**Kick-off: folding crop-spraying drone**

Contract sprayers and fruit growers work small, steep or wet plots that a tractor can't enter. They need a battery multicopter that rides folded in a van and is opened at the field edge. We plan 150 a year.

**Work**
- Carries 10 litres (10 kg) of spray and empties it in 6 minutes or less.
- Flies for 8 minutes from a full tank.
- Take-off mass is 30 kg at most.
- Survives landings at 2.5 g with a full tank.

**Size**
- Folded, it stands on its own feet within 600 x 600 mm of floor and 1,200 mm of height.
- Open, it measures 2.5 m at most in any direction, for our customers' trailer decks.
- One person opens it within 10 minutes, using pocket tools.

**Must fit**
- Two of the 22.2 V, 16 Ah packs that customers already own: 208 x 91 x 52 mm, 2 kg each.
- DIN 51 canister caps (55 x 5 thread).

**Safety**
- A fault in one motor circuit must not cut power to the others, and the machine must still land under control with a full tank.
- The pilot can stop everything from the machine or by radio, without relying on a processor.

**Environment**
- Pesticide, liquid fertiliser, dust and hose washing, at 5 to 40 °C.

**Cost and shop**
- The works cost aim is 4,500 euros without packs.
- We are a small machining shop. We have no dust extraction for carbon sheet, so we can't cut it. Two fitters do all the assembly, so nothing should need aligning by eye.

**Design reasoning**

**What has to be lifted**

I allow 12 kg for the empty machine, 4 kg for the packs and 10 kg for the liquid. That makes 26 kg, or 255 N, at take-off.

Four rotors would be cheapest, but a quadcopter that loses one motor falls. Eight add two more arms, motors and controllers to the cost. I take six. If one stops, the one opposite must nearly idle to keep balance, and the other four carry 64 N each.

In normal hover each rotor carries 42.5 N. With 610 mm propellers the ideal power is 42.5^1.5 / √(2 × 1.225 × 0.292) = 327 W each. At an assumed 57% overall efficiency the packs give 3.4 kW, or 77 A at 44.4 V. Using 80% of 16 Ah, that is 10 minutes at full weight.

At 3,600 rpm (377 rad/s) and an assumed 85% motor efficiency, each shaft needs 0.85 × 570 / 377 = 1.3 N m. The bought 6215 motor kit gives 1.5 N m lasting and 3.0 peak, which is about 100 N of thrust. On longer arms a 760 mm propeller would still fit the open limit. Torque at a given thrust grows with diameter, though, so it would ask 1.6 N m and a larger motor.

The motors stand 701 mm from the centre and 701 mm from each other. That leaves 91 mm between discs and makes 2,012 mm over the tips.

**Where 615 mm arms go in a 600 mm square**

From its pivot to the far edge of the motor an arm measures 651 mm. Folded flat it is longer than the permitted side. Folded down, it needs the hub more than 650 mm up, with a full tank on a stance no wider than 600 mm. So the arms fold up, through 87 degrees, and the hub stays low, its underside at 353 mm. The blades fold too, and hang inside the ring of arms. A notched foam spacer grips all six tubes.

Folded, the machine is 546 mm long from the skids to the filler spout, 532 mm wide over the nozzles and 1,050 mm high.

**Thrust tries to fold the arm**

This settles the hinge. At 100 N the moment about the pivot is 100 × 0.615 = 61.5 N m, in the folding direction. A spring catch needs play to close, and that play would rattle under every change of thrust. I use two M4 screws per arm instead. The collar on the tube has a slotted lip that drops over both shanks, and the screws clamp it to the hinge cheeks.

The screws lie 94 mm outboard of the pivot and 39 mm below it, 102 mm away. Each therefore holds 302 N: 279 across its axis and 116 along it. Tightened to 2 N m, an M4 clamps with about 2.5 kN. At a friction of 0.15 that holds some 360 N, but with a quarter less preload, a usual scatter, only some 260. So the joint may slip at peak thrust and needs larger screws. The screws' nylon patches take some of the torque and wear with each opening, so this is to be tested. The machine comes with a 3 mm torque key, preset to 2 N m plus the patches' share as that test finds it. The key is cranked and has a slim head, because the open arm's tube passes within 9 mm of each screw's axis. If a screw slackens a little, its head still sits in a seat 1 mm deep. The price is time: twelve screws of about 18 turns each.

The tube is bought carbon, 30 x 27 mm, cut and drilled by its supplier. Just outboard of the lip it sees 52 N m on 912 mm³, or 57 MPa. Root and motor mount are slit clamps, and the collar is bonded. A 3 mm dowel places and clocks each of them in a jig-drilled hole, so the fitters needn't align them.

**A hub without carbon sheet**

Two 6 mm cheeks, milled from 6061, form each hinge. They stand between flat plates 42 mm apart. At the inner screws one arm's peak thrust makes 63 N m. Over the 45 mm between plate centres that is 1.4 kN, pushing on the centre plate and pulling on the lower one. Tenons on the cheeks place them and take the pull.

The plates are routed phenolic laminate, 2.5 mm thick and 3.5 in the centre. It is cheaper than aluminium plate milled to the same shapes, and it doesn't conduct beside the power board. It is less stiff than carbon, which I accept. Its dust is harmful too, so the plates must be bought cut unless our extraction suits. The side panels stand by tabs in slots, and six separate decks give access to one bay each.

**Motors and propellers**

We buy stator, magnet ring and bearings, and turn the base, bell and shaft ourselves. The controller sits under its motor in the same round pod. A gasket shuts the pod, and the aluminium cover is the heat sink.

At 5,600 rpm a blade of about 44 g, centred 135 mm out, pulls 0.044 × 0.135 × 586² = 2.0 kN. It turns on a 6 mm shoulder screw held in both the hub and the cap. At 900 blades of each hand a year, moulding in PA6-GF30 over a brass bush beats machining.

**Liquid, packs and feet**

At 150 tanks a year a blow mould is hard to pay back, so the tank is rotomoulded HDPE with 3 mm walls. Its bottom falls 6 degrees to a keel and sump. Rotomoulded shrinkage varies, so the threaded bosses are spin-welded into jig-drilled holes.

Four hangers carry the tank, and clamp the battery tray on top of it. The packs slide in from the side under two straps.

A bought 5 L/min diaphragm pump feeds four 110-015 tips under the side and rear motors. At 3 bar they pass about 0.6 L/min each, so 10 L takes 4.2 minutes.

The skids are bent, undrilled 19.05 x 1.5 mm 6061 tube in slit clamps. A level 2.5 g landing puts 159 N on each leg. At the end of the internal splice, 119 mm inboard of the foot, that is 19 N m on 337 mm³, or 56 MPa, before the twist from the splayed leg.

**Power and stopping**

The packs are linked in series on a central board, which feeds each arm through its own 60 A fuse. Leads run inside the tubes and loop round the inner end of a cheek, so folding bends a loop and not a corner. A rounded acetal guide lines the tube's mouth. Hoses are banded outside the arms.

A latching button on the rear panel, or a stop receiver on the hub's floor, grounds one line. That shuts off the gate supply of all six controllers and the pump's signal. The stop receiver has a hard-wired decoder and its own guarded sender, because the decoder in the flying radio's receiver is itself a processor. Its output stays on until the sender's second button releases it, so a weak signal can't restart the rotors. When all six controllers report a stop, the flight controller disarms, so the release doesn't restart them either.

On the power board a diode sits in each controller's branch of the line, and in the pump's. Without them a short to ground in any arm would stop all six. Each controller holds its own wire at 3.3 V, and when one wire is shorted its diode blocks, so the other five stay at 3.3 V. The button's lead has a diode of its own, and the flight controller reads the lead on the button's side of it, to tell the button's trial from the sender's. A true stop leaves 0.3 V on each wire by the sender, and 0.6 V through two diodes by the button, under the 0.8 V that the controllers take as low.

A rubber boot on each of the four pack plugs reaches over both halves. Four caps come with the machine, and close the boots when it is washed without its packs. Neither they nor the torque key are in the model yet.

**Building and mending**

Cheeks go on the lower plate first, lined up on a mandrel. Then come the boards with their leads, the stop receiver, the panels and the centre plate. Skids follow, then the tank with its tray and pump as one unit, then the finished arms. An arm comes off after the decks on either side, its plug, two lock screws and pivot bolt, and its hoses if it has a nozzle. One skid can be changed alone.

Eight parts have no dowel or tab to set them, so we make seven gauges. A fork over the motor mount's flat neck holds the nozzle body's barb toward the hub. A second fork has a soft acetal blade that enters the tip's slot and sets its fan: along the arm at the sides, at 60 degrees to it at the rear. A frame over the controller plate centres the flight controller. A cradle holds the mast's foot by its straight edges and the satellite receiver by its lead's outlet. A frame hooked on the lower plate's edges holds both skids equally far out while their clamps are tightened. A comb with tabs in a panel's slots places each arm plug, and at the front the stop receiver, before the panels go in. A step hooked over the tray's edge sets each pack stop 12 mm in.

**Check against the brief**

- 10 L and 10 kg: I estimate 10.8 L to the top; to be confirmed by filling.
- Emptying in 6 minutes: 4.2 by the tip rating; to be tested.
- 8 minutes' flight: 10 estimated; to be tested.
- 30 kg: 26 kg estimated; first build to be weighed.
- Folded size: met, 546 x 532 x 1,050 mm of 600 x 600 x 1,200.
- Open size: met, 2,012 mm of 2,500.
- Opening in 10 minutes: about 210 screw turns with a 3 mm key, some 4 minutes at a turn a second; to be tested. Two arms must wait until a neighbour is down.
- 2.5 g landing: to be tested, because of the leg's twist. First I must work out whether the tube turns in its slit clamps, and the load of landing on two legs.
- One motor circuit lost: met for a stop wire shorted to ground in an arm, by the diodes. Not shown for a short in the power leads: the packs' own protection trips at 600 A and would cut all six, so the 60 A fuses must be proved to clear sooner. A short in the lead of the stop button or stop receiver still stops all six. That stays open until each wire in both leads has a sheath of its own. Controlled landing is to be tested. The four loaded motors need about 2 N m, above their lasting rating, and steering in yaw may be lost. If it can't land so, it needs eight rotors on arms 140 mm longer, at the cost and weight of two more. The discs would then clear each other by 34 mm and the folded machine stand 1,190 mm high, so room for sixteen folded blades, and the lock screws' hold on the longer arms, must be checked first.
- Stopping from the machine: missed once the rotors turn, because the button lies inside their ring. It serves only before the start. After that the radio must do it, and I have yet to ask whether the brief allows that.
- Stopping by radio: no processor lies between, because the sender's encoder, the stop receiver's decoder and the line are all hard-wired. The pump's bought driver may use a processor, though, so the line must switch the pump's supply instead of its signal. The stop receiver's range is to be tested, and that no stranger's sender can trip it in flight. A broken stop wire leaves the motors running, because I don't want it to drop the aircraft. So the flight controller holds back arming until all six controllers have answered a trial stop by the button and one by the sender.
- Packs and DIN 51 cap: met. Side by side the packs take 183 mm of the tray's 210, lengthwise 208 of the 210 between the stops, and in height 52 of the 67 below the hub's screw heads. The neck's thread is 55 x 5.
- Chemicals, dust, washing and 5 to 40 °C: to be tested. Pods, arm plugs and pump plug have seals, and the pack plugs have boots, with caps for washing. The hub has no seal, so the power board is varnished on both sides once its leads are soldered on, with the fuse clips masked. The clips stay bare, so they get contact grease when the fuses go in. Spray can still bridge them, so a sealed cover must be added. The motors are open, and their bearings must be ordered with seals.
- Nothing aligned by eye: met with gauges, which are to be tried on the first build. Dowels place the arm's fittings, and a mandrel the cheeks. The seven gauges set all the others: nozzle bodies, tips, the taped flight controller, the satellite receiver on its round mast, the skids in their clamps, the arm plugs with the stop receiver, and the pack stops. The flying radio's receiver, the light, the hose bands and the tape strips can lie 2 mm out of place without harm.
- 4,500 euros: not costed. Bought parts and shop hours must be added up before release. Phenolic sheet, the rotomoulded tank and bought tubes serve it.

One more weak spot: the pump hangs only 33 mm above the ground, so the machine needs a flat place to land. Steep plots may lack one. The folded height leaves room for legs up to 150 mm longer, if customers say they need them.

The model that follows has six rotors, and not the eight that a failed landing test would call for. I hold back its release until the tests named above are passed, those of the lock screws and of a landing with one motor lost among them.

design.py (build123d, millimetres) builds the pieces and their assembly, and ends with product, the parts list, where each made piece names the folder of its shop programs. Its other words: bodies: what moves as one, the first standing still; joins: how the copies of a body hold; joints: a tree, each at 0 in the pose drawn; stops: copies that meet at the end of a range; cables: drawn only; order: each copy with the way it comes from, and how far; show: about six seconds of the product at work; carries: the load of its use; yearly: how many are made in a year; spec: the ratings, loads, sizes and flows of such a product; drives: what moves each axis; tools: tool points with their payload; balances: it walks, flies, swims or balances. Part 1 of 3:

FILE: design.py
"""Folding six-rotor crop sprayer with a 10 litre tank, folded for transport. x is forward, z up."""
import functools
import math

from build123d import *


# ---- Hub. Along an arm's line a size is a radius (_R); across it, a half width. ----
ARMS = range(1, 7)
NOZZLE_ARMS = (2, 3, 4, 5)
PLATE, CENTRE_PLATE = 2.5, 3.5
HUB_Z, HUB_GAP = 353, 42
FLOOR_Z = HUB_Z + PLATE
DECK_Z = FLOOR_Z + HUB_GAP
TOP_Z, CENTRE_TOP = DECK_Z + PLATE, DECK_Z + CENTRE_PLATE
HUB_SIDE, HUB_CORNER_R = 162, 178
CENTRE_SIDE, CENTRE_CORNER_R, DECK_SEAM, DECK_STRIP_Y = 84, 76, 4, 38
DECK_FROM_R, DECK_TO_R, DECK_NOTCH, DECK_EDGE = 96.5, 165, 36, 18
PANEL_SIDE, PANEL_LENGTH = 156.5, 122
TAB_AT, TAB_WIDTH, TAB_HEIGHT, TAB_RELIEF = 30, 14, 2.3, 3  # tabs and slots
SLOT_LENGTH, SLOT_WIDTH = 17.2, 2.7
LEAD_HOLE, LEAD_AT, LEAD_Z = 18, 13, 369
BUTTON_HOLE, BUTTON_AT, BUTTON_Z = 12.2, 42, 376
LOOM_HOLE, LOOM_AT, LOOM_Z = 12, 25, 386
LIGHT_HOLE, LIGHT_Z = 5, 388
TEE_D, TEE_Z, TEE_EYE, TEE_STAND, TEE_BOSS = 14, 370, (10, -9.5), 10, 15
CLEAR = {2.5: 2.9, 3: 3.4, 4: 4.5, 5: 5.5}
SINK = {3: 6.8}

# ---- Hinge: two slim cheeks at each corner, standing on the lower plate. Heights are above that plate, but PIVOT_Z is above the floor. ----
PIVOT_R, PIVOT_Z, PIVOT_D, PIVOT_LUG = 86, 399, 6, 7
PIVOT_SHOULDER, PIVOT_PLAY = 50, 0.2  # the nut seats on the bolt's shoulder and can't pinch the cheeks
CHEEK, CHEEK_OUT = 6, (PIVOT_SHOULDER - PIVOT_PLAY) / 2
CHEEK_IN, CHEEK_MID = CHEEK_OUT - CHEEK, CHEEK_OUT - CHEEK / 2
CHEEK_FROM_R, CHEEK_WAIST_R = 63, 173
HORN_R, HORN, HORN_RISE = 185, 9, 2.5
POCKET_FROM_R, POCKET_TO_R, POCKET_WIDTH, POCKET = 77, 167, 21, 3.5  # lightening pocket
TENON_R, TENON, TENON_RELIEF, TENON_PLAY, SLOT_RELIEF = 112, 24, 5.2, 0.2, 2.6  # a tenon places each cheek, and takes the lower plate's pull
CENTRE_BOSS, CENTRE_BOSS_HEIGHT, CENTRE_THREAD, CHEEK_THREAD = 8, 11.5, 6.8, 7  # boss, threads and the screws underneath
FOOT_SCREWS_R, CENTRE_SCREW_R, DECK_SCREWS_R = (75, 150), 68, (112, 150)
HANGER_R, SKID_BOLT_IN = 146, 13

# ---- Arm lock: the open arm's collar lands on the two lower horns, and a screw in each horn's tip clamps it there ----
LOCK_R, LOCK_Y, LOCK_HEIGHT = 180, 16.5, 4.5
LOCK_BOSS, LOCK_BOSS_LENGTH = 8, 12  # boss, thread and screw
LOCK_THREAD, LOCK_PITCH, LOCK_LENGTH = 4, 0.7, 16
LOCK_SLOT, LOCK_SEAT_D, LOCK_SEAT = 4.4, 8, 1  # the slot drops over the shank
LOCK_FREE_TURNS = 11  # from home, where it is run for transport; half of it is then still in the horn

# ---- Arm, in its flying attitude: the origin is the pivot, x runs outward ----
FOLD = 87
TUBE_D, TUBE_BORE, TUBE_SEAT, TUBE_DROP = 30, 27, 30.05, 22
SLEEVE_D, SLIT = 35, 1
REACH = 615
ROOT_FROM, ROOT_TO, ROOT_LIP, ROOT_WIDTH = -8, 22, 3, 32
KNUCKLE, NOSE, NOSE_LENGTH, NOSE_HALF, NOSE_EAR = 7, 13.5, 12, 23, 3  # stop nose and its ears
ROOT_PINCH_X, ROOT_PINCH_SEAT, ROOT_PINCH_HEAD = 14, 11, 7.6  # pinch screw
BUSH_D, BUSH_LENGTH, BUSH_FLANGE_D, BUSH_FLANGE = 8, 12, 12, CHEEK_IN - ROOT_WIDTH / 2 - PIVOT_PLAY  # bushes
BUSH_BORE, BUSH_SEAT = PIVOT_D + 0.1, BUSH_D + 0.06  # the bore closes by as much as the seat is pressed
COLLAR_FROM, COLLAR_BORE, LIP = 68, TUBE_D + 0.15, 4  # the bore leaves room for the epoxy
LIP_FROM = LOCK_R - PIVOT_R
COLLAR_TO, LOCK_DROP = LIP_FROM + LIP, PIVOT_Z - TUBE_DROP - FLOOR_Z - LOCK_HEIGHT
LIP_HALF, LIP_TOP, LIP_EAR_HALF = 18.5, 19, 22
DOWEL, DOWEL_LENGTH, DOWEL_FIT, DOWEL_CLEAR, DOWEL_SUNK = 3, 4, 2.98, 3.1, 0.1
ROOT_DOWEL_X, COLLAR_DOWEL_X, POD_DOWEL_X = 10, 80, -75  # the pod's dowel
DOWELS_X = (ROOT_DOWEL_X, COLLAR_DOWEL_X, REACH + POD_DOWEL_X)
GUIDE_BORE, GUIDE_FIT, GUIDE_LENGTH, GUIDE_FLANGE, GUIDE_MOUTH = 21, TUBE_BORE + 0.08, 8, 2, 3  # lead guide
BANDS_X, BAND_WIDTH, HOSE_D = (172, 468), 14, 8
HOSE_DROP = TUBE_D / 2 + 1 + HOSE_D / 2

# ---- Motor pod: the origin is where the rotor's axis crosses the tube's ----
POD_D, POD_BOTTOM, POD_TOP, POD_DECK, POD_ROOM = 72, -18, 1, 3, 65
NECK_WIDTH, NECK_HOLE, NECK_HOLE_Z, NECK_SLEEVE = 34, 12.5, -8.5, 5  # lead way
LEAD_D, WIRE_D, PHASE_D, SIGNAL_D, LAMP_LEAD_D, LOOM_D = 6.5, 4, 3.4, 2.5, 2, 6  # 8, 12 and 14 AWG, and the thin leads
NECK_LEADS = {"plus": (2.4, 0, WIRE_D), "minus": (-2.4, 0, WIRE_D), "signal": (0, 3.6, SIGNAL_D), "lamp": (0, -3.8, LAMP_LEAD_D)}
SOCKET_FROM, SOCKET_TO, SOCKET_FLOOR, WAIST_FROM, WAIST_D = -86, -48, -50, -62, 33
PINCH_LUG, PINCH_LUG_HALF, PINCH_Y, PINCH_X, PINCH_SEAT, PINCH_HEAD = 24, 5, 20, (-80, -68), 4.5, 6
SAW_D, SAW_Y, SAW_END = 40, 31, -70
COVER_SCREW_R, COVER_THREAD, LOBE = 27.5, 7.5, 3.5
BASE_SCREW_R, PILOT_D = 17, 26
PHASE_R, PHASE_ANGLES, PHASE_HOLE, PHASE_SEAT = 26, (-20, 0, 20), 4, 6.5
PHASE_LIP = 1  # the seal's lip insulates each live socket from the motor's base
BULLET, BULLET_D, BULLET_SOCKET, BULLET_COLLAR, BULLET_PIN = 3.5, 4.6, 13, 4.5, 7  # the board plugs into the motor as it goes in
LAMP_X, LAMP_SCREW_Y, LAMP_SEAT, LAMP_THREAD = -42, 12, 5, 6.5
GASKET, BOARD, ESC_D, PAD, PAD_GAP = 2, 1.6, 63, 1, 0.8  # speed controller, pad and gasket
COVER_D, COVER_FACE_D, COVER_FACE, COVER_BOSS_D, COVER_BOSS = 71, 65, -24, 18, -29.5
ESC_Z = POD_BOTTOM - BOARD  # the cover clamps the board to the mount, which sets the gasket's squeeze
BASE_TOP, SEAT_D, SEAT_TOP, SPINDLE_D, SPINDLE_TOP, PILOT_BOTTOM = 4.5, 42, 8, 27, 25, -1
BEARING_BORE, BEARING_D, BEARING_WIDTH, BEARING_RACE, BEARING_LAND = 10, 22, 6, 13.8, 19.6  # 6900
BEARING_SEAT, BEARING_SLIDE = BEARING_D - 0.01, BEARING_D + 0.01  # the lower outer ring is pressed in; the upper one floats on a wave spring
WAVE_SPRING, RACE_SPACER_D, RACE_SPACER_BORE = (17.5, 21.6, 1), 12.5, 10.1
RACE_SPACER = SPINDLE_TOP - PILOT_BOTTOM - 2 * BEARING_WIDTH
STATOR_D, STATOR_STACK, SLOTS, POLES, COIL_END = 63, 15, 24, 28, 3
RING_BOTTOM, RING_TOP, RING_BORE, AIR_GAP = 5.5, 24.5, 68.4, 0.4
BELL_SPIGOT, BELL_ROOM, BELL_CEILING, BELL_TOP, BELL_BOSS_D, BELL_BOSS = 21, 65, 27, 31, 28, 34
MAGNET_WIDTH, MAGNET_PLAY = 5.6, 0.3
BELL_NOTCH, BELL_NOTCH_FLOOR = MAGNET_WIDTH + MAGNET_PLAY, SEAT_TOP + STATOR_STACK + MAGNET_PLAY  # the spigot's fingers stand between the magnets, and key the ring
VENTS, VENT_R, VENT_WIDTH, VENT_ARC = 6, 24, 11, 22
SHAFT_SEAT, SHAFT_HEAD, SHAFT_HEAD_HEIGHT, SHAFT_THREAD, SHAFT_SHORT, WASHER = 12, 14, 2, 12, 0.5, 1.6
# The journal slides into the inner rings, and the end screw clamps them and their spacer against the shaft's shoulder
SHAFT_END, SHAFT_SEAT_FIT, JOURNAL = PILOT_BOTTOM + SHAFT_SHORT, SHAFT_SEAT + 0.04, BEARING_BORE - 0.01
SLIP = 0.06  # off the diameter of each spigot
PILOT_FIT, SPINDLE_FIT, BELL_SPIGOT_FIT, SHAFT_HEAD_FIT = (d - SLIP for d in (PILOT_D, SPINDLE_D, RING_BORE, SHAFT_HEAD))
STEM_D, STEM_PITCH, STEM_COLLAR_D, STEM_COLLAR, STEM_END = 8, 1.25, 14, 4, -54
STEM_FLATS, STEM_STUD, STEM_RELIEF, STEM_RELIEF_D = 12, 8.5, 1.6, 4.6  # spanner flats and studs
STEM_SET = 6  # free thread for the lock nut, which holds the nozzle with its barb toward the hub
STEM_TIP, STEM_THREAD = STEM_END - STEM_STUD - COVER_BOSS, STEM_STUD + STEM_SET
BARB_X, BARB_Z, CAP_Z, CAP_LENGTH = -42, -66, -103, 18

# ---- Propeller, 610 mm ----
PROP_SCREW_R, BLADE_R, YOKE_WIDTH, YOKE_END = 10, 30, 27, 11
EYE_D, EYE, EYE_BUSH, EDGE = 30, 6, 12, 0.9
BLADE_PIN, BLADE_SHOULDER, BLADE_HEAD_D, BLADE_HEAD_SEAT = 6, 16, 10.5, 0.5  # the shoulder ends inside the cap, so the nut clamps the root
SHIM, SHIM_D = 0.5, 22
YOKE_BASE, YOKE_GAP, YOKE_CAP = 6, EYE + 2 * SHIM, 4
YOKE_Z = BELL_BOSS + YOKE_BASE
BLADE_Z, YOKE_TOP = YOKE_Z + YOKE_GAP / 2, YOKE_Z + YOKE_GAP + YOKE_CAP
# From the pivot: distance, chord, pitch angle, thickness
BLADE_ROWS = [(0, 21, 0, 5.2), (10, 21, 0, 5.2), (20, 22, 1, 5.1), (32, 30, 8, 4.9), (46, 44, 15, 4.6), (62, 55, 18, 4.3), (82, 58, 17.5, 4.1), (105, 56, 15, 3.8),
              (132, 51, 12.5, 3.5), (162, 45, 10.5, 3.1), (192, 39, 9, 2.7), (222, 33, 8, 2.3), (250, 26, 7.3, 1.9), (275, 19, 6.7, 1.6)]
BLADE_FOLD = 122
# As stowed: each rotor's clocking, and how far its two blades are turned from straight
STOWED = {1: (101, 89, -96), 2: (91, 96, -91), 3: (90, 84, -103), 4: (70, 92, -84), 5: (107, 74, -113), 6: (117, 68, -118)}
BEHIND = {5: 4, 6: 1}  # these arms' blades lie behind a neighbour's, which goes down first

# ---- Spacer, of closed-cell EVA foam, 150 kg/m3 ----
SPACER_Z, SPACER, SPACER_SIDE, SPACER_NOTCH, SPACER_MOUTH, SPACER_GRIP = 689, 16, 133, 29, 20, 24
SPACER_R = PIVOT_R + TUBE_DROP / math.sin(math.radians(FOLD)) + (SPACER_Z + SPACER / 2 - PIVOT_Z) / math.tan(math.radians(FOLD))

# ---- Skids and tank ----
SKID_D, SKID_WALL, SKID_BEND = 19.05, 1.5, 50  # three-quarter-inch stock tube
SKID_X, SKID_SHOULDER, SKID_HALF_LENGTH, SKID_HALF_TRACK = 145.5, 146, 288, 219
HANGER_X, HANGER_Y = HANGER_R * math.cos(math.radians(30)), HANGER_R / 2
SADDLE_LENGTH, SADDLE, SADDLE_BORE, SADDLE_EAR, SADDLE_REACH = 24, 12.5, SKID_D + 0.05, 12, 39  # saddles
SADDLE_LUG, SADDLE_LUG_HALF, SADDLE_PINCH, SADDLE_PINCH_SEAT = 21, 7, 15, 6
SKID_Z = HUB_Z - SADDLE
SPLICE_D, SPLICE_WALL, SPLICE_LENGTH = 15.875, 3, 200  # splice
HANGER, HANGER_D, HANGER_FOOT_D, HANGER_FOOT, HANGER_THREAD = 61, 9.5, 15, 2, 15
HANGER_PILOT, HANGER_SEAT, HANGER_FLATS, HANGER_FLAT, HANGER_STUD = 2, HANGER_D + 0.1, 8, 11, 11  # pilot, flats and stud
TRAY, M5_WASHER, STRIP, PACK_STOP = 2.28, 1, 1.5, 6
TRAY_TOP = HUB_Z - SADDLE_EAR + HANGER_PILOT - HANGER
TRAY_X, TRAY_HALF_LENGTH, TRAY_HALF_WIDTH, TRAY_EAR = -33, 78, 135, 17
STRIP_Y, PACK_STOP_Y, STRAP_Y, STRAP_WIDTH, STRAP = 62, 114, 40, 20, 2
PACK, PACK_X = (91, 208, 52), -14
# Eight bosses are spin-welded into jig-drilled holes, so that their places don't depend on the tank's shrinkage
BOSS_D, BOSS_DEPTH, BOSS_FLANGE_D, BOSS_FLANGE, BOSS_THREAD = 10, 11, 16, 2, 11
TANK_TOP = TRAY_TOP - TRAY - BOSS_FLANGE
TANK_X, TANK_Y, TANK_CORNER, TANK_WALL = 154, 149, 36, 3
TANK_PARTING, TANK_LEAN, TANK_SHOULDER, TANK_EDGE = 257, 7, 15, 7
TANK_BOTTOM, TANK_FALL = 146, 6  # at the keel, toward which it falls by this angle
KEEL_Z, KEEL_X, KEEL_FLARE, KEEL_CORNER, KEEL_BLEND = 89, 29, 11, 9, 18
RECESS, RECESS_RAMP, RECESS_HALF, RECESS_FLARE = 6, 24, 52, 5  # the keel's end runs on up the side wall as a recess, widening all the way
BEAD, BEAD_R, BEAD_HALF = 4, 30, 112  # two beads stiffen the top and let the straps pass
FILLER_X, FILLER_TOP, CAP_D, CAP_SKIRT = 238, 313, 64, 16
FILLER_D, FILLER_PITCH, FILLER_HOLE, FILLER_FLANGE_D = 55, 5, 40, 56  # DIN 51 canister thread
SPOUT_FROM, SPOUT_HALF, SPOUT_Z, SPOUT_TOP, SPOUT_TAPER, SPOUT_RAKE = 70, 36, 218, TANK_TOP - 2, 8, 60  # spout
SUMP_Y, SUMP_D, SUMP, OUTLET_HOLE, OUTLET_DROP, OUTLET_BARB = 50, 24, 8, 16, 14, 22
PUMP_HEAD_X, PUMP_Y, PUMP_DROP, PUMP_FEET, PUMP_FOOT, PUMP_PORT = -84, -77, 27, (15, 29), 4, (36, 0, 21)
PUMP_SEAT = KEEL_Z - BOSS_FLANGE
RADAR_X, RADAR_Y, RADAR_POST_X, RADAR_POSTS, RADAR_POST, RADAR_SCREWS = 86, -106, 48, 14, 12, 19

# ---- Electronics ----
PDB_D, PDB, PDB_POST, PDB_SCREW, ISOLATOR = 112, 2, 8, 18, 10  # boards and controller
PDB_Z = FLOOR_Z + PDB_POST
PDB_TOP = PDB_Z + PDB
VOLTS, MOTOR_AMPS, MOTOR_PEAK_AMPS = 44.4, 28, 57
MAIN_PAD_R, MAIN_PAD_HALF, PACK_BAYS, PACK_LEAD_HOLE = 47, 9, (240, 300), 5
FEEDS, FEED_R, FEED_HALF, WIRE_HOLE = dict(zip(ARMS, (60, 120, 160, 195, 345, 20))), 47, 5, 2.8  # where each arm's fuse and leads lie
THROTTLE_R = 53
PUMP_LEAD, CONTROL_LEAD, BUTTON_LEAD, RADIO_LEAD = (-38, 32), (35, 29), (-52, 2), (52, 2)
ARM_PLUG, ARM_PLUG_R = (20, 40, 10), 126  # one in each bay, under its deck
ESC_SUPPLY, ESC_SIGNAL, ESC_LAMP = (-20.2, 5), (-27, 4), (-27, -4)
FC_PLATE_Z = PDB_TOP + ISOLATOR
FC = (54, 40, 15)
RECEIVER, RECEIVER_Z = (40, 26, 14), 380
STOP_RECEIVER, STOP_RECEIVER_R = (18, 34, 9), 146.5  # on the floor, between the front bay's arm plug and its panel
AERIAL_D, AERIAL_HOLE, AERIAL_AT, AERIAL_BEND, AERIAL_TIP = 3, 6, 34, 10, (200, 48, 352)
MAST_X, MAST_D, MAST_FOOT, MAST_SEAT, MAST_SCREWS_X, PUCK_Z, PUCK_LEAD = -170, 4, 24, 18, (-148, -134), 492, (-116, 0)
MAST_BASE, MAST_COLLAR, MAST_HOLE, MAST_HOLES = 3, 10, MAST_D + 0.1, [(x - MAST_X, 0) for x in MAST_SCREWS_X]

UP = (Align.CENTER, Align.CENTER, Align.MIN)
DOWN = (Align.CENTER, Align.CENTER, Align.MAX)
SIDES, BLADES = (1, -1), (0, 1)


# ======================================== Sketch helpers ========================================
def spun(points, angle):
    """Points (x, y, ...) turned about the origin."""
    c, s = math.cos(math.radians(angle)), math.sin(math.radians(angle))
    return [(p[0] * c - p[1] * s, p[0] * s + p[1] * c, *p[2:]) for p in points]


def across_x(points):
    """The points, then their mirror images about the x axis in reverse."""
    return [*points, *((p[0], -p[1], *p[2:]) for p in reversed(points))]


def across_y(points):
    return [*points, *((-p[0], *p[1:]) for p in reversed(points))]


def quartered(x, y):
    return [(x, y), (-x, y), (-x, -y), (x, -y)]


def rounded_edges(corners, closed=True):
    """Lines and tangent arcs through corners (point, radius)."""
    stations = []
    for k, (here, radius) in enumerate(corners):
        if not radius:
            stations.append((here, None, here))
            continue
        back, on = (corners[k - 1][0] - here).normalized(), (corners[(k + 1) % len(corners)][0] - here).normalized()
        half = math.radians(back.get_angle(on)) / 2
        reach = radius / math.tan(half)
        stations.append((here + back * reach, here + (back + on).normalized() * (radius / math.sin(half) - radius), here + on * reach))
    edges = []
    for k, (start, middle, end) in enumerate(stations):
        if middle is not None:
            edges.append(Edge.make_three_point_arc(start, middle, end))
        following = stations[(k + 1) % len(stations)][0]
        if (closed or k + 1 < len(stations)) and (following - end).length > 1e-6:
            edges.append(Edge.make_line(end, following))
    return edges


def outline(*corners):
    """A face through corners (x, y) or (x, y, radius)."""
    return Face(Wire(rounded_edges([(Vector(c[0], c[1]), c[2] if len(c) > 2 else 0) for c in corners])))


def turned(*corners):
    """A solid of revolution about z through corners (radius, z)."""
    with BuildPart() as part:
        with BuildSketch(Plane.XZ):
            add(outline(*corners))
        revolve(axis=Axis.Z)
    return part.part


def ring(bore, outside, height):
    return turned((bore / 2, 0), (outside / 2, 0), (outside / 2, height), (bore / 2, height))


def drilled(d, depth):
    """What a 118 degree drill takes out below z = 0."""
    return turned((0, 0), (d / 2, 0), (d / 2, -depth), (0, -depth - d / 2 * math.tan(math.radians(31))))


def tapped(d, pitch, depth):
    """A blind tapped hole below z = 0, drilled three pitches deeper than its thread."""
    core, bottom = (d - pitch) / 2, depth + 3 * pitch
    return turned((0, 0), (d / 2, 0), (d / 2, -depth), (core, -depth), (core, -bottom), (0, -bottom - core * math.tan(math.radians(31))))


def on_side(side, half):
    """The radius along an arm's line at which a hexagon's side passes a half width."""
    return (side - half / 2) / math.cos(math.radians(30))


def corner_half(side, radius):
    """The half width of a hexagon's corner that is cut off at a radius."""
    return 2 * (side - radius * math.cos(math.radians(30)))


def azimuth(arm):
    return 60 * arm - 30


def at_arms(points):
    """Points given along an arm's line, at all six arms."""
    return [p for arm in ARMS for p in spun(points, azimuth(arm))]


# ============================================= Hub =============================================
FOOT_SCREWS = across_x([(r, -CHEEK_MID) for r in FOOT_SCREWS_R])
CENTRE_SCREWS = across_x([(CENTRE_SCREW_R, CENTRE_BOSS / 2 - CHEEK_OUT)])
DECK_SCREWS = across_x([(r, -CHEEK_MID) for r in DECK_SCREWS_R])
PANEL_SLOTS = across_x([(PANEL_SIDE + PLATE / 2, TAB_AT)])
PDB_SCREWS = quartered(PDB_SCREW, PDB_SCREW)
HANGERS, SKID_BOLTS = quartered(HANGER_X, HANGER_Y), quartered(HANGER_X - SKID_BOLT_IN, HANGER_Y)
TENONS = across_x([(TENON_R, -CHEEK_MID)])


def make_lower_plate():
    half = corner_half(HUB_SIDE, HUB_CORNER_R)
    with BuildPart() as plate:
        with BuildSketch():
            add(outline(*at_arms(across_x([(HUB_CORNER_R, -half, 5)]))))
            with Locations(*at_arms(FOOT_SCREWS)):
                Circle(CLEAR[3] / 2, mode=Mode.SUBTRACT)
            with PolarLocations(0, 6, azimuth(1)), Locations(*TENONS):
                Rectangle(TENON + TENON_PLAY, CHEEK + TENON_PLAY, mode=Mode.SUBTRACT)
                with GridLocations(TENON + TENON_PLAY - SLOT_RELIEF, CHEEK + TENON_PLAY, 2, 2):
                    Circle(SLOT_RELIEF / 2, mode=Mode.SUBTRACT)
            with Locations(*HANGERS, *SKID_BOLTS):
                Circle(CLEAR[5] / 2, mode=Mode.SUBTRACT)
            with Locations(*PDB_SCREWS):
                Circle(CLEAR[3] / 2, mode=Mode.SUBTRACT)
            with PolarLocations(0, 6), Locations(*PANEL_SLOTS):
                SlotOverall(SLOT_LENGTH, SLOT_WIDTH, rotation=90, mode=Mode.SUBTRACT)
        extrude(amount=PLATE)
    return plate.part


def make_centre_plate():
    """In flight the twelve cheeks press on it from all sides."""
    half = corner_half(CENTRE_SIDE, CENTRE_CORNER_R)
    with BuildPart() as plate:
        with BuildSketch():
            add(outline(*at_arms(across_x([(CENTRE_CORNER_R, -half, 3)]))))
            with Locations(*at_arms(CENTRE_SCREWS)):
                Circle(CLEAR[4] / 2, mode=Mode.SUBTRACT)
        extrude(amount=CENTRE_PLATE)
    return plate.part


def make_deck(holes=()):
    """Closes one bay between two arms; x runs through the bay's middle."""
    edge = [(on_side(CENTRE_SIDE + DECK_SEAM, DECK_NOTCH), DECK_NOTCH, 1), (DECK_FROM_R, DECK_NOTCH, 2), (DECK_FROM_R, DECK_EDGE, 1),
            (DECK_TO_R, DECK_EDGE, 1), (DECK_TO_R, corner_half(HUB_SIDE, DECK_TO_R), 2)]
    with BuildPart() as deck:
        with BuildSketch():
            add(outline(*across_x(spun(edge, -30))))
            with Locations(*across_x(spun([(r, CHEEK_MID) for r in DECK_SCREWS_R], -30))):
                Circle(CLEAR[3] / 2, mode=Mode.SUBTRACT)
            with Locations(*PANEL_SLOTS):
                SlotOverall(SLOT_LENGTH, SLOT_WIDTH, rotation=90, mode=Mode.SUBTRACT)
            for x, y, d in holes:
                with Locations((x, y)):
                    Circle(d / 2, mode=Mode.SUBTRACT)
        extrude(amount=PLATE)
    return deck.part


def make_rear_deck():
    return make_deck([*((-x, 0, CLEAR[3]) for x in MAST_SCREWS_X), (-PUCK_LEAD[0], PUCK_LEAD[1], LOOM_HOLE)])


def make_side_panel(holes=()):
    """Stands by its tabs between the lower plate and a deck; y is up."""
    tabs = [(x, y) for x in (-TAB_AT, TAB_AT) for y in (0, HUB_GAP)]
    with BuildPart() as panel:
        with BuildSketch():
            Rectangle(PANEL_LENGTH, HUB_GAP, align=(Align.CENTER, Align.MIN))
            with Locations(*tabs):
                Rectangle(TAB_WIDTH, 2 * TAB_HEIGHT)
                with GridLocations(TAB_WIDTH + TAB_RELIEF, 0, 2, 1):
                    Circle(TAB_RELIEF / 2, mode=Mode.SUBTRACT)
            for x, z, d in holes:
                with Locations((x, z - FLOOR_Z)):
                    Circle(d / 2, mode=Mode.SUBTRACT)
        extrude(amount=PLATE)
    return panel.part


def make_front_panel():
    return make_side_panel([(side * AERIAL_AT, RECEIVER_Z, AERIAL_HOLE) for side in SIDES])


def make_lead_panel():
    return make_side_panel([(LEAD_AT, LEAD_Z, LEAD_HOLE)])


def make_rear_panel():
    return make_side_panel([(BUTTON_AT, BUTTON_Z, BUTTON_HOLE), (-BUTTON_AT, BUTTON_Z, BUTTON_HOLE), (-LOOM_AT, LOOM_Z, LOOM_HOLE),
                            (0, LIGHT_Z, LIGHT_HOLE), (TEE_EYE[0], TEE_Z + TEE_EYE[1], CLEAR[3])])


PIVOT_HEIGHT = PIVOT_Z - FLOOR_Z


def cheek_outline():
    """The cheek from the side: tenon, lower horn, waist, upper horn and pivot lug."""
    notch, horn, lug = TENON_RELIEF / 2, HUB_GAP + HORN_RISE, PIVOT_HEIGHT + PIVOT_LUG
    tenon = across_y([(-TENON / 2 - TENON_RELIEF, 0), (-TENON / 2 - TENON_RELIEF, notch, notch), (-TENON / 2, notch, notch), (-TENON / 2, -TAB_HEIGHT, 0.5)])
    return outline((CHEEK_FROM_R, 0), *((TENON_R + x, *rest) for x, *rest in tenon), (LOCK_R, 0), (LOCK_R, HORN, 0.5), (CHEEK_WAIST_R, HORN + 4, 9),
                   (CHEEK_WAIST_R, horn - HORN - 4, 9), (HORN_R, horn - HORN + 1, 4), (HORN_R, horn, 4), (CHEEK_WAIST_R + 1, horn, 4), (CHEEK_WAIST_R - 4, HUB_GAP, 5),
                   (PIVOT_R + PIVOT_LUG, HUB_GAP, 2.5), (PIVOT_R + PIVOT_LUG, lug, 6), (PIVOT_R - PIVOT_LUG, lug, 6), (PIVOT_R - PIVOT_LUG, HUB_GAP, 2.5), (CHEEK_FROM_R, HUB_GAP))


def cheek_bosses():
    """On the inner face, each from the side and with its width from the outer face: for the lock screw, and for the centre plate's screw."""
    back, top, front, low = LOCK_R - LOCK_BOSS_LENGTH, LOCK_HEIGHT + LOCK_BOSS / 2, 2 * CENTRE_SCREW_R - CHEEK_FROM_R, HUB_GAP - CENTRE_BOSS_HEIGHT
    return [(outline((back, 0), (LOCK_R, 0), (LOCK_R, top), (back, top, 1)), CHEEK_OUT - LOCK_Y + LOCK_BOSS / 2),
            (outline((CHEEK_FROM_R, low), (front, low, 2), (front, HUB_GAP), (CHEEK_FROM_R, HUB_GAP)), CENTRE_BOSS)]


def cheek_pocket():
    with BuildSketch() as pocket:
        with Locations(((POCKET_FROM_R + POCKET_TO_R) / 2, HUB_GAP / 2)):
            SlotOverall(POCKET_TO_R - POCKET_FROM_R, POCKET_WIDTH)
    return pocket.sketch


def on_left(points):
    return [(x, y) for x, y in points if y > 0]


def make_left_cheek():
    """x is the radius from the hub's axis and y = 0 the arm's middle; it stands on z = 0."""
    outer = Plane.XZ.offset(-CHEEK_OUT)
    with BuildPart() as cheek:
        with BuildSketch(outer):
            add(cheek_outline())
            with Locations((PIVOT_R, PIVOT_HEIGHT)):
                Circle(PIVOT_D / 2, mode=Mode.SUBTRACT)
        extrude(amount=CHEEK)
        for boss, width in cheek_bosses():
            with BuildSketch(outer):
                add(boss)
            extrude(amount=width)
        with BuildSketch(outer.offset(CHEEK)):
            add(cheek_pocket())
        extrude(amount=-POCKET, mode=Mode.SUBTRACT)
        with Locations(Pos(LOCK_R, LOCK_Y, LOCK_HEIGHT) * Rot(Y=90)):
            Cylinder(LOCK_THREAD / 2, LOCK_BOSS_LENGTH, align=DOWN, mode=Mode.SUBTRACT)
        with Locations(*((x, y, HUB_GAP) for x, y in on_left(CENTRE_SCREWS))):
            add(tapped(4, 0.7, CENTRE_THREAD), mode=Mode.SUBTRACT)
        with Locations(*(Pos(x, y) * Rot(X=180) for x, y in on_left(FOOT_SCREWS)), *((x, y, HUB_GAP) for x, y in on_left(DECK_SCREWS))):
            add(tapped(3, 0.5, CHEEK_THREAD), mode=Mode.SUBTRACT)
    return cheek.part


def make_right_cheek():
    with BuildPart() as cheek:
        add(mirror(make_left_cheek(), Plane.XZ, mode=Mode.PRIVATE))
    return cheek.part


def make_controller_plate():
    with BuildPart() as plate:
        with BuildSketch():
            RectangleRounded(FC[0] + 4, FC[1] + 8, 4)
        extrude(amount=PLATE)
        with Locations(*((x, y, PLATE) for x, y in PDB_SCREWS)):
            CounterSinkHole(CLEAR[3] / 2, SINK[3] / 2, PLATE, 90)
    return plate.part


PACK_PADS = [p for bay in PACK_BAYS for p in spun(across_x([(MAIN_PAD_R, -MAIN_PAD_HALF)]), bay)]
FEED_PADS = {arm: spun(across_x([(FEED_R, FEED_HALF)]), angle) for arm, angle in FEEDS.items()}


def make_power_board():
    with BuildPart() as board:
        with BuildSketch():
            Circle(PDB_D / 2)
            for d, places in ((PACK_LEAD_HOLE, PACK_PADS), *((WIRE_HOLE, pads) for pads in FEED_PADS.values())):
                with Locations(*places):
                    Circle(d / 2, mode=Mode.SUBTRACT)
            with Locations(*PDB_SCREWS):
                Circle(1.6, mode=Mode.SUBTRACT)
        extrude(amount=PDB)
    return board.part


def make_mast_foot():
    """The origin is under the mast."""
    with BuildPart() as foot:
        with BuildSketch():
            add(outline(*across_x([(-9, -9, 4), (MAST_HOLES[-1][0] + 6, -9, 4)])))
            with Locations(*MAST_HOLES):
                Circle(CLEAR[3] / 2, mode=Mode.SUBTRACT)
        extrude(amount=MAST_BASE)
        Cylinder(7, MAST_COLLAR, align=UP)
        Cylinder(4.5, MAST_FOOT, align=UP)
        with Locations((0, 0, MAST_FOOT)):
            add(drilled(MAST_HOLE, MAST_SEAT), mode=Mode.SUBTRACT)
    return foot.part


# ============================================= Arm =============================================
def sleeve(half, top, corner, blend=3.3):
    """A tube sleeve with a lug on top, seen along the tube; the origin is the tube's axis."""
    with BuildSketch() as section:
        Circle(SLEEVE_D / 2)
        add(outline(*across_y([(half, 0), (half, top, corner)])))
        fillet([v for v in section.vertices() if abs(math.hypot(v.X, v.Y) - SLEEVE_D / 2) < 1e-3 and abs(abs(v.X) - half) < 1e-3], blend)
    return section.sketch


def along_tube(x):
    return Plane(origin=(x, 0, -TUBE_DROP), x_dir=(0, 1, 0), z_dir=(1, 0, 0))


def root_side():
    """Knuckle and stop nose from the side. The nose lies flat on the centre plate when the arm is up."""
    nose = [((CENTRE_TOP - PIVOT_Z - z * math.cos(math.radians(FOLD))) / math.sin(math.radians(FOLD)), z) for z in (KNUCKLE, NOSE)]
    return outline((ROOT_FROM, -2 * TUBE_DROP), (ROOT_TO, -2 * TUBE_DROP), (ROOT_TO, KNUCKLE - 2, 3), (NOSE_LENGTH, NOSE, 3), nose[1], (*nose[0], 2.5), (ROOT_FROM, KNUCKLE, 6.5))


def root_section():
    """The nose's ears reach over the cheeks, so that the stop bears through the centre plate and doesn't bend it."""
    half, ear, top = ROOT_WIDTH / 2, TUBE_DROP + NOSE - NOSE_EAR, TUBE_DROP + NOSE + 1
    with BuildSketch() as section:
        add(sleeve(half, top, 0, 8))
        add(outline(*across_y([(half, TUBE_DROP), (half, ear, 3.3), (NOSE_HALF, ear), (NOSE_HALF, top)])))
    return section.sketch


def make_arm_root():
    with BuildPart() as root:
        with BuildSketch(along_tube(ROOT_FROM)):
            add(root_section())
            Circle(TUBE_BORE / 2, mode=Mode.SUBTRACT)
        extrude(amount=ROOT_TO - ROOT_FROM)
        with BuildSketch(Plane.XZ):
            add(root_side())
            Circle(BUSH_D / 2, mode=Mode.SUBTRACT)
        extrude(amount=SLEEVE_D, both=True, mode=Mode.INTERSECT)
        with Locations(along_tube(ROOT_TO)):
            CounterSinkHole(TUBE_SEAT / 2, TUBE_SEAT / 2 + 0.5, ROOT_TO - ROOT_FROM - ROOT_LIP, 90)
        Box(4 * ROOT_TO, SLIT, 2 * TUBE_DROP, mode=Mode.SUBTRACT)
        with Locations(Pos(ROOT_PINCH_X, 0, 0) * Rot(X=-90)):
            Cylinder(2, ROOT_WIDTH, mode=Mode.SUBTRACT)
            Cylinder(CLEAR[4] / 2, ROOT_WIDTH, align=UP, mode=Mode.SUBTRACT)
            with Locations((0, 0, ROOT_PINCH_SEAT)):
                Cylinder(ROOT_PINCH_HEAD / 2, ROOT_WIDTH, align=UP, mode=Mode.SUBTRACT)
        with Locations((ROOT_DOWEL_X, 0, -TUBE_DROP)):
            Cylinder(DOWEL_FIT / 2, SLEEVE_D, align=DOWN, mode=Mode.SUBTRACT)
    return root.part


LOCK_SEATS = across_y([(LOCK_Y, -LOCK_DROP)])


def collar_lip():
    """A thin square lip. It passes between the upper horns, and its two slotted corners land on the lower ones."""
    foot, crown, slot = -LOCK_DROP - LOCK_HEIGHT, LOCK_SLOT / 2 - LOCK_DROP, LOCK_SLOT / 2
    return outline(*across_y([(LOCK_Y - slot, foot, 0.8), (LOCK_Y - slot, crown, slot), (LOCK_Y + slot, crown, slot), (LOCK_Y + slot, foot, 0.8), (LIP_EAR_HALF, foot, 1.5),
                              (LIP_EAR_HALF, LOCK_SEAT_D / 2 - LOCK_DROP - 1, 3), (LIP_HALF, LOCK_SEAT_D / 2 - LOCK_DROP + 2, 3), (LIP_HALF, LIP_TOP, 4)]))


def make_lock_collar():
    with BuildPart() as collar:
        with BuildSketch(along_tube(COLLAR_FROM)):
            Circle(SLEEVE_D / 2)
        extrude(amount=LIP_FROM - COLLAR_FROM)
        with BuildSketch(along_tube(LIP_FROM)):
            add(collar_lip())
        extrude(amount=LIP)
        with Locations(along_tube(COLLAR_TO)):
            CounterSinkHole(COLLAR_BORE / 2, COLLAR_BORE / 2 + 0.5, COLLAR_TO - COLLAR_FROM, 90)
            with Locations(*LOCK_SEATS):
                Cylinder(LOCK_SEAT_D / 2, LOCK_SEAT, align=DOWN, mode=Mode.SUBTRACT)
        with Locations((COLLAR_DOWEL_X, 0, -TUBE_DROP)):
            Cylinder(DOWEL_FIT / 2, SLEEVE_D, align=DOWN, mode=Mode.SUBTRACT)
    return collar.part


def make_pivot_bush():
    bore, seat = BUSH_BORE / 2, BUSH_SEAT / 2
    return turned((bore, -BUSH_LENGTH), (seat - 0.4, -BUSH_LENGTH), (seat, 0.7 - BUSH_LENGTH), (seat, 0), (BUSH_FLANGE_D / 2, 0), (BUSH_FLANGE_D / 2, BUSH_FLANGE), (bore, BUSH_FLANGE))


def make_lead_guide():
    """Lines the root's mouth, where the leads slide as the arm folds; z = 0 is the root's back face."""
    bore, seat = GUIDE_BORE / 2, GUIDE_FIT / 2
    return turned((bore, -GUIDE_LENGTH), (seat - 0.4, -GUIDE_LENGTH), (seat, 0.7 - GUIDE_LENGTH), (seat, 0), (TUBE_D / 2, 0), (TUBE_D / 2, GUIDE_FLANGE), (bore, GUIDE_FLANGE, GUIDE_MOUTH))


def make_spacer():
    corner = SPACER_SIDE / math.cos(math.radians(30))
    with BuildPart() as spacer:
        with BuildSketch():
            RegularPolygon(corner, 6, rotation=30)
            with PolarLocations(SPACER_R, 6, 30):
                Circle(SPACER_NOTCH / 2, mode=Mode.SUBTRACT)
                Rectangle(SPACER_SIDE, SPACER_MOUTH, align=(Align.MIN, Align.CENTER), mode=Mode.SUBTRACT)
            add(outline(*(spun([(SPACER_GRIP + 6, 0, 2)], angle)[0] for angle in (45, 165, 285))), mode=Mode.SUBTRACT)
        extrude(amount=SPACER)
    return spacer.part


# ========================================== Motor pod ==========================================
def on_circle(radius, angles=(45, 135, 225, 315)):
    return [spun([(radius, 0)], angle)[0] for angle in angles]


COVER_SCREWS, BASE_SCREWS, PROP_SCREWS = on_circle(COVER_SCREW_R), on_circle(BASE_SCREW_R), on_circle(PROP_SCREW_R)
PHASE_HOLES = on_circle(PHASE_R, PHASE_ANGLES)
LAMP_SCREWS = across_x([(LAMP_X, LAMP_SCREW_Y)])


def pod_room(inset=0.0):
    """The controller's room, with a lobe at each cover screw."""
    with BuildSketch() as room:
        Circle(POD_ROOM / 2 - inset)
        with PolarLocations(COVER_SCREW_R + LOBE, 4, 45):
            SlotCenterToCenter(2 * LOBE, 2 * (LOBE + inset), mode=Mode.SUBTRACT)
        fillet([v for v in room.vertices() if abs(math.hypot(v.X, v.Y) - POD_ROOM / 2 + inset) < 1e-3 and min(abs(v.X), abs(v.Y)) > 1], 3.3 - inset)
    return room.sketch


def pod_plan():
    with BuildSketch() as plan:
        Circle(POD_D / 2)
        Rectangle(-SOCKET_TO, NECK_WIDTH, align=(Align.MAX, Align.CENTER))
        fillet([v for v in plan.vertices() if SOCKET_TO + 1 < v.X < 0], 5)
    return plan.sketch


SOCKET = Plane(origin=(SOCKET_FROM, 0, 0), x_dir=(0, 0, 1), z_dir=(-1, 0, 0))


def socket_section():
    return sleeve(PINCH_LUG_HALF, PINCH_LUG, 1, 7.5)


def make_motor_mount():
    with BuildPart() as mount:
        with BuildSketch(Plane.XY.offset(POD_BOTTOM)):
            add(pod_plan())
        extrude(amount=POD_TOP - POD_BOTTOM)
        with BuildSketch(SOCKET):
            add(socket_section())
        extrude(amount=SOCKET_FROM - WAIST_FROM)
        with BuildSketch(SOCKET):
            Circle(WAIST_D / 2)
        extrude(amount=SOCKET_FROM - SOCKET_TO)
        with Locations(SOCKET):
            CounterSinkHole(TUBE_SEAT / 2, TUBE_SEAT / 2 + 0.5, SOCKET_FLOOR - SOCKET_FROM, 90)
            with Locations((NECK_HOLE_Z, 0)):
                Cylinder(NECK_HOLE / 2, -SOCKET_FROM - COVER_SCREW_R, align=DOWN, mode=Mode.SUBTRACT)
        with BuildSketch(Plane.XY.offset(POD_BOTTOM)):
            add(pod_room())
        extrude(amount=POD_TOP - POD_DECK - POD_BOTTOM, mode=Mode.SUBTRACT)
        with BuildSketch(Plane.XY.offset(POD_TOP)):
            Circle(PILOT_D / 2)
            with Locations(*BASE_SCREWS):
                Circle(CLEAR[4] / 2)
            with Locations(*PHASE_HOLES):
                Circle(PHASE_SEAT / 2)
        extrude(amount=-POD_DECK, mode=Mode.SUBTRACT)
        with Locations((POD_DOWEL_X, 0)):
            Cylinder(DOWEL_FIT / 2, SLEEVE_D, align=DOWN, mode=Mode.SUBTRACT)
        with BuildSketch():  # the clamp's slit, with the saw's run-out
            with Locations((SAW_END - SAW_D / 2, SAW_Y)):
                SlotCenterToCenter(SAW_D, SAW_D)
        extrude(amount=SLIT / 2, both=True, mode=Mode.SUBTRACT)
        with Locations(*((x, PINCH_Y) for x in PINCH_X)):
            Cylinder(1.5, SLEEVE_D, mode=Mode.SUBTRACT)
            Cylinder(CLEAR[3] / 2, SLEEVE_D, align=UP, mode=Mode.SUBTRACT)
            with Locations((0, 0, PINCH_SEAT)):
                Cylinder(PINCH_HEAD / 2, SLEEVE_D, align=UP, mode=Mode.SUBTRACT)
        with Locations(Pos(Z=POD_BOTTOM) * Rot(X=180)):
            with Locations(*COVER_SCREWS):
                add(tapped(3, 0.5, COVER_THREAD), mode=Mode.SUBTRACT)
            with Locations(*LAMP_SCREWS):
                add(tapped(2.5, 0.45, LAMP_THREAD), mode=Mode.SUBTRACT)
            with Locations((LAMP_X, 0)):
                Cylinder(PHASE_HOLE / 2, NECK_HOLE_Z - POD_BOTTOM, align=DOWN, mode=Mode.SUBTRACT)
    return mount.part


def make_pod_cover():
    """Heat sink of the speed controller, and foot of the nozzle."""
    slope = (COVER_D - COVER_FACE_D) / 2
    with BuildPart() as cover:
        add(turned((3, COVER_BOSS), (COVER_BOSS_D / 2 - 0.5, COVER_BOSS), (COVER_BOSS_D / 2, COVER_BOSS + 0.5), (COVER_BOSS_D / 2, COVER_FACE), (COVER_FACE_D / 2, COVER_FACE),
                   (COVER_D / 2, COVER_FACE + slope), (COVER_D / 2, ESC_Z), (3, ESC_Z)))
        with BuildSketch(Plane.XY.offset(ESC_Z)):
            add(pod_room())
        extrude(amount=-PAD_GAP, mode=Mode.SUBTRACT)
        with Locations(Pos(Z=COVER_FACE) * Rot(X=180)), Locations(*COVER_SCREWS):
            CounterSinkHole(CLEAR[3] / 2, SINK[3] / 2, ESC_Z - COVER_FACE, 90)
    return cover.part


def make_pod_gasket():
    """Lies round the board."""
    with BuildPart() as gasket:
        with BuildSketch():
            Circle(COVER_D / 2)
            Circle(ESC_D / 2 + 0.5, mode=Mode.SUBTRACT)
        extrude(amount=GASKET)
    return gasket.part


def make_thermal_pad():
    """Gap pad of ceramic-filled silicone, 5 W/m K."""
    with BuildPart() as pad:
        with BuildSketch():
            add(pod_room(1.5))
        extrude(amount=PAD)
    return pad.part


def make_speed_controller():
    with BuildPart() as board:
        with BuildSketch():
            Circle(ESC_D / 2)
            for d, places in ((3.2, COVER_SCREWS), (BULLET, PHASE_HOLES), (WIRE_HOLE, across_x([ESC_SUPPLY]))):
                with Locations(*places):
                    Circle(d / 2, mode=Mode.SUBTRACT)
        extrude(amount=BOARD)
    return board.part


def make_motor_base():
    seat, slide, land, pilot, spindle = BEARING_SEAT / 2, BEARING_SLIDE / 2, BEARING_LAND / 2, PILOT_FIT / 2, SPINDLE_FIT / 2
    lower, upper = PILOT_BOTTOM + BEARING_WIDTH, SPINDLE_TOP - BEARING_WIDTH - WAVE_SPRING[2]
    with BuildPart() as base:
        add(turned((seat + 0.3, PILOT_BOTTOM), (pilot - 0.3, PILOT_BOTTOM), (pilot, PILOT_BOTTOM + 0.3), (pilot, POD_TOP), (POD_D / 2 - 0.5, POD_TOP), (POD_D / 2, POD_TOP + 0.5),
                   (POD_D / 2, BASE_TOP - 0.5), (POD_D / 2 - 0.5, BASE_TOP), (SEAT_D / 2, BASE_TOP), (SEAT_D / 2, SEAT_TOP), (spindle, SEAT_TOP), (spindle, SPINDLE_TOP - 0.5),
                   (spindle - 0.5, SPINDLE_TOP), (slide + 0.3, SPINDLE_TOP), (slide, SPINDLE_TOP - 0.3), (slide, upper), (land, upper), (land, lower), (seat, lower), (seat, PILOT_BOTTOM + 0.3)))
        with BuildSketch():
            with Locations(*BASE_SCREWS):
                Circle(2)
            with Locations(*PHASE_HOLES):
                Circle(PHASE_HOLE / 2)
        extrude(amount=SEAT_TOP, mode=Mode.SUBTRACT)
    return base.part


def make_motor_bell():
    spigot = BELL_SPIGOT_FIT / 2
    with BuildPart() as bell:
        add(turned((SHAFT_SEAT / 2, BELL_CEILING), (BELL_ROOM / 2, BELL_CEILING), (BELL_ROOM / 2, BELL_SPIGOT), (spigot - 0.3, BELL_SPIGOT), (spigot, BELL_SPIGOT + 0.3), (spigot, RING_TOP),
                   (POD_D / 2, RING_TOP), (POD_D / 2, BELL_TOP - 2), (POD_D / 2 - 2, BELL_TOP), (BELL_BOSS_D / 2, BELL_TOP), (BELL_BOSS_D / 2, BELL_BOSS),
                   (SHAFT_SEAT / 2 + 0.5, BELL_BOSS), (SHAFT_SEAT / 2, BELL_BOSS - 0.5)))
        with BuildSketch(Plane.XY.offset(BELL_CEILING)):
            with PolarLocations(0, VENTS):
                SlotArc(Edge.make_circle(VENT_R, start_angle=-VENT_ARC / 2, end_angle=VENT_ARC / 2), VENT_WIDTH)
            with Locations(*PROP_SCREWS):
                Circle(1.5)
        extrude(amount=BELL_BOSS - BELL_CEILING, mode=Mode.SUBTRACT)
        with BuildSketch(Plane.XY.offset(BELL_SPIGOT)):
            with PolarLocations(BELL_ROOM / 2, POLES):
                Rectangle(BELL_NOTCH, BELL_NOTCH)
        extrude(amount=BELL_NOTCH_FLOOR - BELL_SPIGOT, mode=Mode.SUBTRACT)
    return bell.part


def make_motor_shaft():
    journal, seat, head, top = JOURNAL / 2, SHAFT_SEAT_FIT / 2, SHAFT_HEAD_FIT / 2, BELL_BOSS + SHAFT_HEAD_HEIGHT
    with BuildPart() as shaft:
        add(turned((0, SHAFT_END), (journal - 0.4, SHAFT_END), (journal, SHAFT_END + 0.4), (journal, SPINDLE_TOP), (seat - 0.3, SPINDLE_TOP), (seat, SPINDLE_TOP + 0.8),
                   (seat, BELL_BOSS), (head, BELL_BOSS), (head, top - 0.4), (head - 0.4, top), (0, top)))
        with Locations(Pos(Z=SHAFT_END) * Rot(X=180)):
            add(tapped(6, 1, SHAFT_THREAD), mode=Mode.SUBTRACT)
    return shaft.part


def make_bearing_spacer():
    return ring(RACE_SPACER_BORE, RACE_SPACER_D, RACE_SPACER)


def make_nozzle_stem():
    """An M6 stud draws its collar, at z = 0, against the pod's cover. The nozzle's M8 is cut on the stem itself, and runs out without a relief."""
    body, collar, core = STEM_D / 2, STEM_COLLAR_D / 2, STEM_RELIEF_D / 2
    with BuildPart() as stem:
        add(turned((0, STEM_TIP), (body - 0.8, STEM_TIP), (body, STEM_TIP + 0.8), (body, -STEM_COLLAR), (collar, -STEM_COLLAR), (collar, 0),
                   (core, 0), (core, STEM_RELIEF), (3, STEM_RELIEF), (3, STEM_STUD - 0.7), (core, STEM_STUD), (0, STEM_STUD)))
        Box(2 * STEM_COLLAR_D, STEM_FLATS, 4 * -STEM_TIP, mode=Mode.INTERSECT)
    return stem.part

# ========================================== Propeller ==========================================
BLADE_PIVOTS = [(BLADE_R, 0), (-BLADE_R, 0)]


def yoke_plan():
    with BuildSketch() as plan:
        Circle(YOKE_WIDTH / 2)
        with Locations(*BLADE_PIVOTS):
            Circle(YOKE_END)
        slope = math.degrees(math.acos((YOKE_WIDTH / 2 - YOKE_END) / BLADE_R))
        (x0, y0), (x1, y1) = on_circle(YOKE_WIDTH / 2, [slope])[0], on_circle(YOKE_END, [slope])[0]
        add(outline(*across_y(across_x([(x0, -y0), (BLADE_R + x1, -y1)]))))
    return plan.sketch


def make_propeller_hub():
    with BuildPart() as hub:
        extrude(yoke_plan(), amount=YOKE_BASE)
        Cylinder(YOKE_WIDTH / 2 - 0.3, YOKE_BASE + YOKE_GAP, align=UP)
        Cylinder(SHAFT_HEAD / 2, SHAFT_HEAD_HEIGHT + 0.5, align=UP, mode=Mode.SUBTRACT)
        with Locations(*PROP_SCREWS):
            Hole(CLEAR[3] / 2)
        with Locations(Rot(X=180)), Locations(*BLADE_PIVOTS):
            CounterBoreHole(BLADE_PIN / 2, BLADE_HEAD_D / 2, BLADE_HEAD_SEAT, YOKE_BASE)
    return hub.part


def make_propeller_cap():
    with BuildPart() as cap:
        extrude(yoke_plan(), amount=YOKE_CAP)
        with Locations(*PROP_SCREWS):
            Hole(CLEAR[3] / 2)
        with Locations(*BLADE_PIVOTS):
            Hole(BLADE_PIN / 2)
    return cap.part


def blade_point(row, u):
    """At the share u of the chord from the leading edge: y, the mean line's z, and half the thickness."""
    _, chord, pitch, thick = row
    foil = min(pitch / 8, 1) if row[0] < 60 else 1  # the neck is an oval; the airfoil grows out of it
    shape = (4 * (v := u ** (1 - 0.42 * foil)) * (1 - v)) ** (0.6 + 0.3 * foil * u)
    camber = 0.035 * chord * foil * 4 * u * (1 - u)
    return (0.5 - 0.05 * foil - u) * chord * math.cos(math.radians(pitch)), (0.5 - u) * chord * math.sin(math.radians(pitch)) + camber, (EDGE + (thick - EDGE) * shape) / 2


def blade_section(row):
    points = [blade_point(row, u) for u in (0, 0.02, 0.07, 0.15, 0.27, 0.42, 0.58, 0.73, 0.85, 0.94, 1)]
    back, face = ([Vector(row[0], y, z + side * half) for y, z, half in points] for side in (1, -1))
    steps = [0, 0.04, 0.1, 0.18, 0.29, 0.43, 0.58, 0.72, 0.84, 0.93, 1]
    return Wire([Edge.make_spline(back, parameters=steps), Edge.make_line(back[-1], face[-1]), Edge.make_spline(face, parameters=steps), Edge.make_line(face[0], back[0])])


@functools.cache
def make_blade_ccw():
    """The origin is the pivot."""
    eye, hole = EYE_D / 2, EYE_BUSH / 2
    with BuildPart() as blade:
        add(Solid.make_loft([blade_section(row) for row in BLADE_ROWS]))
        add(turned((0, -EYE / 2), (eye - 0.1, -EYE / 2, 0.5), (eye, 0), (eye - 0.1, EYE / 2, 0.5), (0, EYE / 2)))
        Cylinder(hole, 2 * EYE, mode=Mode.SUBTRACT)
    return blade.part


def make_blade_cw():
    with BuildPart() as blade:
        add(mirror(make_blade_ccw(), Plane.XZ, mode=Mode.PRIVATE))
    return blade.part


# ======================================= Skids and tank =======================================
def skid_corners():
    """The centre line of the right-hand skid, from the rear splice to the front one."""
    rear = [(-SKID_X, 0, SKID_Z), (-SKID_X, -SKID_SHOULDER, SKID_Z), (-SKID_HALF_LENGTH, -SKID_HALF_TRACK, SKID_D / 2)]
    return [Vector(p) for p in across_y(rear)]


def make_skid():
    corners = skid_corners()
    path = Wire(rounded_edges([(p, SKID_BEND if 0 < k < len(corners) - 1 else 0) for k, p in enumerate(corners)], closed=False))
    with BuildPart() as skid:
        with BuildSketch(Plane(corners[0], z_dir=(0, -1, 0))):
            Circle(SKID_D / 2)
            Circle(SKID_D / 2 - SKID_WALL, mode=Mode.SUBTRACT)
        sweep(path=path)
    return skid.part


def make_skid_splice():
    return ring(SPLICE_D - 2 * SPLICE_WALL, SPLICE_D, SPLICE_LENGTH)


SADDLE_HANGER, SADDLE_BOLT = (HANGERS[0][0] - SKID_X, 0), (SKID_BOLTS[0][0] - SKID_X, 0)


def saddle_section():
    """The ear points to -x, toward the hub's middle; the pinch lug hangs below."""
    ear = SADDLE - SADDLE_EAR
    return outline((-SADDLE_REACH, SADDLE, 1), (-SADDLE_REACH, ear, 3), (-SADDLE, ear, 3.3), *across_y([(-SADDLE, -5, 10), (-SADDLE_LUG_HALF, -SADDLE_LUG, 2)]), (SADDLE, SADDLE, 3))


def make_skid_saddle():
    """A slit clamp round the undrilled tube, bolted to the hub by its ear. The origin is the tube's axis, which runs along y."""
    with BuildPart() as saddle:
        with BuildSketch(Plane.XZ):
            add(saddle_section())
            Circle(SADDLE_BORE / 2, mode=Mode.SUBTRACT)
        extrude(amount=SADDLE_LENGTH / 2, both=True)
        Box(SLIT, 2 * SADDLE_LENGTH, 2 * SADDLE_LUG, align=DOWN, mode=Mode.SUBTRACT)
        with Locations(Pos(Z=-SADDLE_PINCH) * Rot(Y=90)):
            Cylinder(2, 2 * SADDLE, mode=Mode.SUBTRACT)
            Cylinder(CLEAR[4] / 2, SADDLE, align=UP, mode=Mode.SUBTRACT)
            with Locations((0, 0, SADDLE_PINCH_SEAT)):
                Cylinder(ROOT_PINCH_HEAD / 2, SADDLE, align=UP, mode=Mode.SUBTRACT)
        with Locations(SADDLE_BOLT):
            Hole(2.5)
        with Locations(SADDLE_HANGER):
            Hole(CLEAR[5] / 2)
            with Locations((0, 0, SADDLE - SADDLE_EAR + HANGER_PILOT)):
                Cylinder(HANGER_SEAT / 2, SADDLE, align=DOWN, mode=Mode.SUBTRACT)
    return saddle.part


def make_hanger():
    post, foot = HANGER_D / 2, HANGER_FOOT_D / 2
    with BuildPart() as hanger:
        add(turned((0, 0), (foot, 0), (foot, HANGER_FOOT - 0.5), (foot - 0.5, HANGER_FOOT), (post, HANGER_FOOT, 1), (post, HANGER - 0.4), (post - 0.4, HANGER), (0, HANGER)))
        with Locations(Pos(Z=HANGER), Rot(X=180)):
            add(tapped(5, 0.8, HANGER_THREAD), mode=Mode.SUBTRACT)
        with Locations(*((0, side * (HANGER_FLATS + HANGER_D) / 2, HANGER) for side in SIDES)):
            Box(HANGER_D, HANGER_D, HANGER_FLAT, align=DOWN, mode=Mode.SUBTRACT)
    return hanger.part


PUMP_SCREWS = [(x, PUMP_Y + y) for x, y in quartered(*PUMP_FEET)]
STRAP_SLOTS = [(PACK_X + x, y) for x, y in quartered(PACK[0] + 0.5 + STRAP / 2, STRAP_Y)]
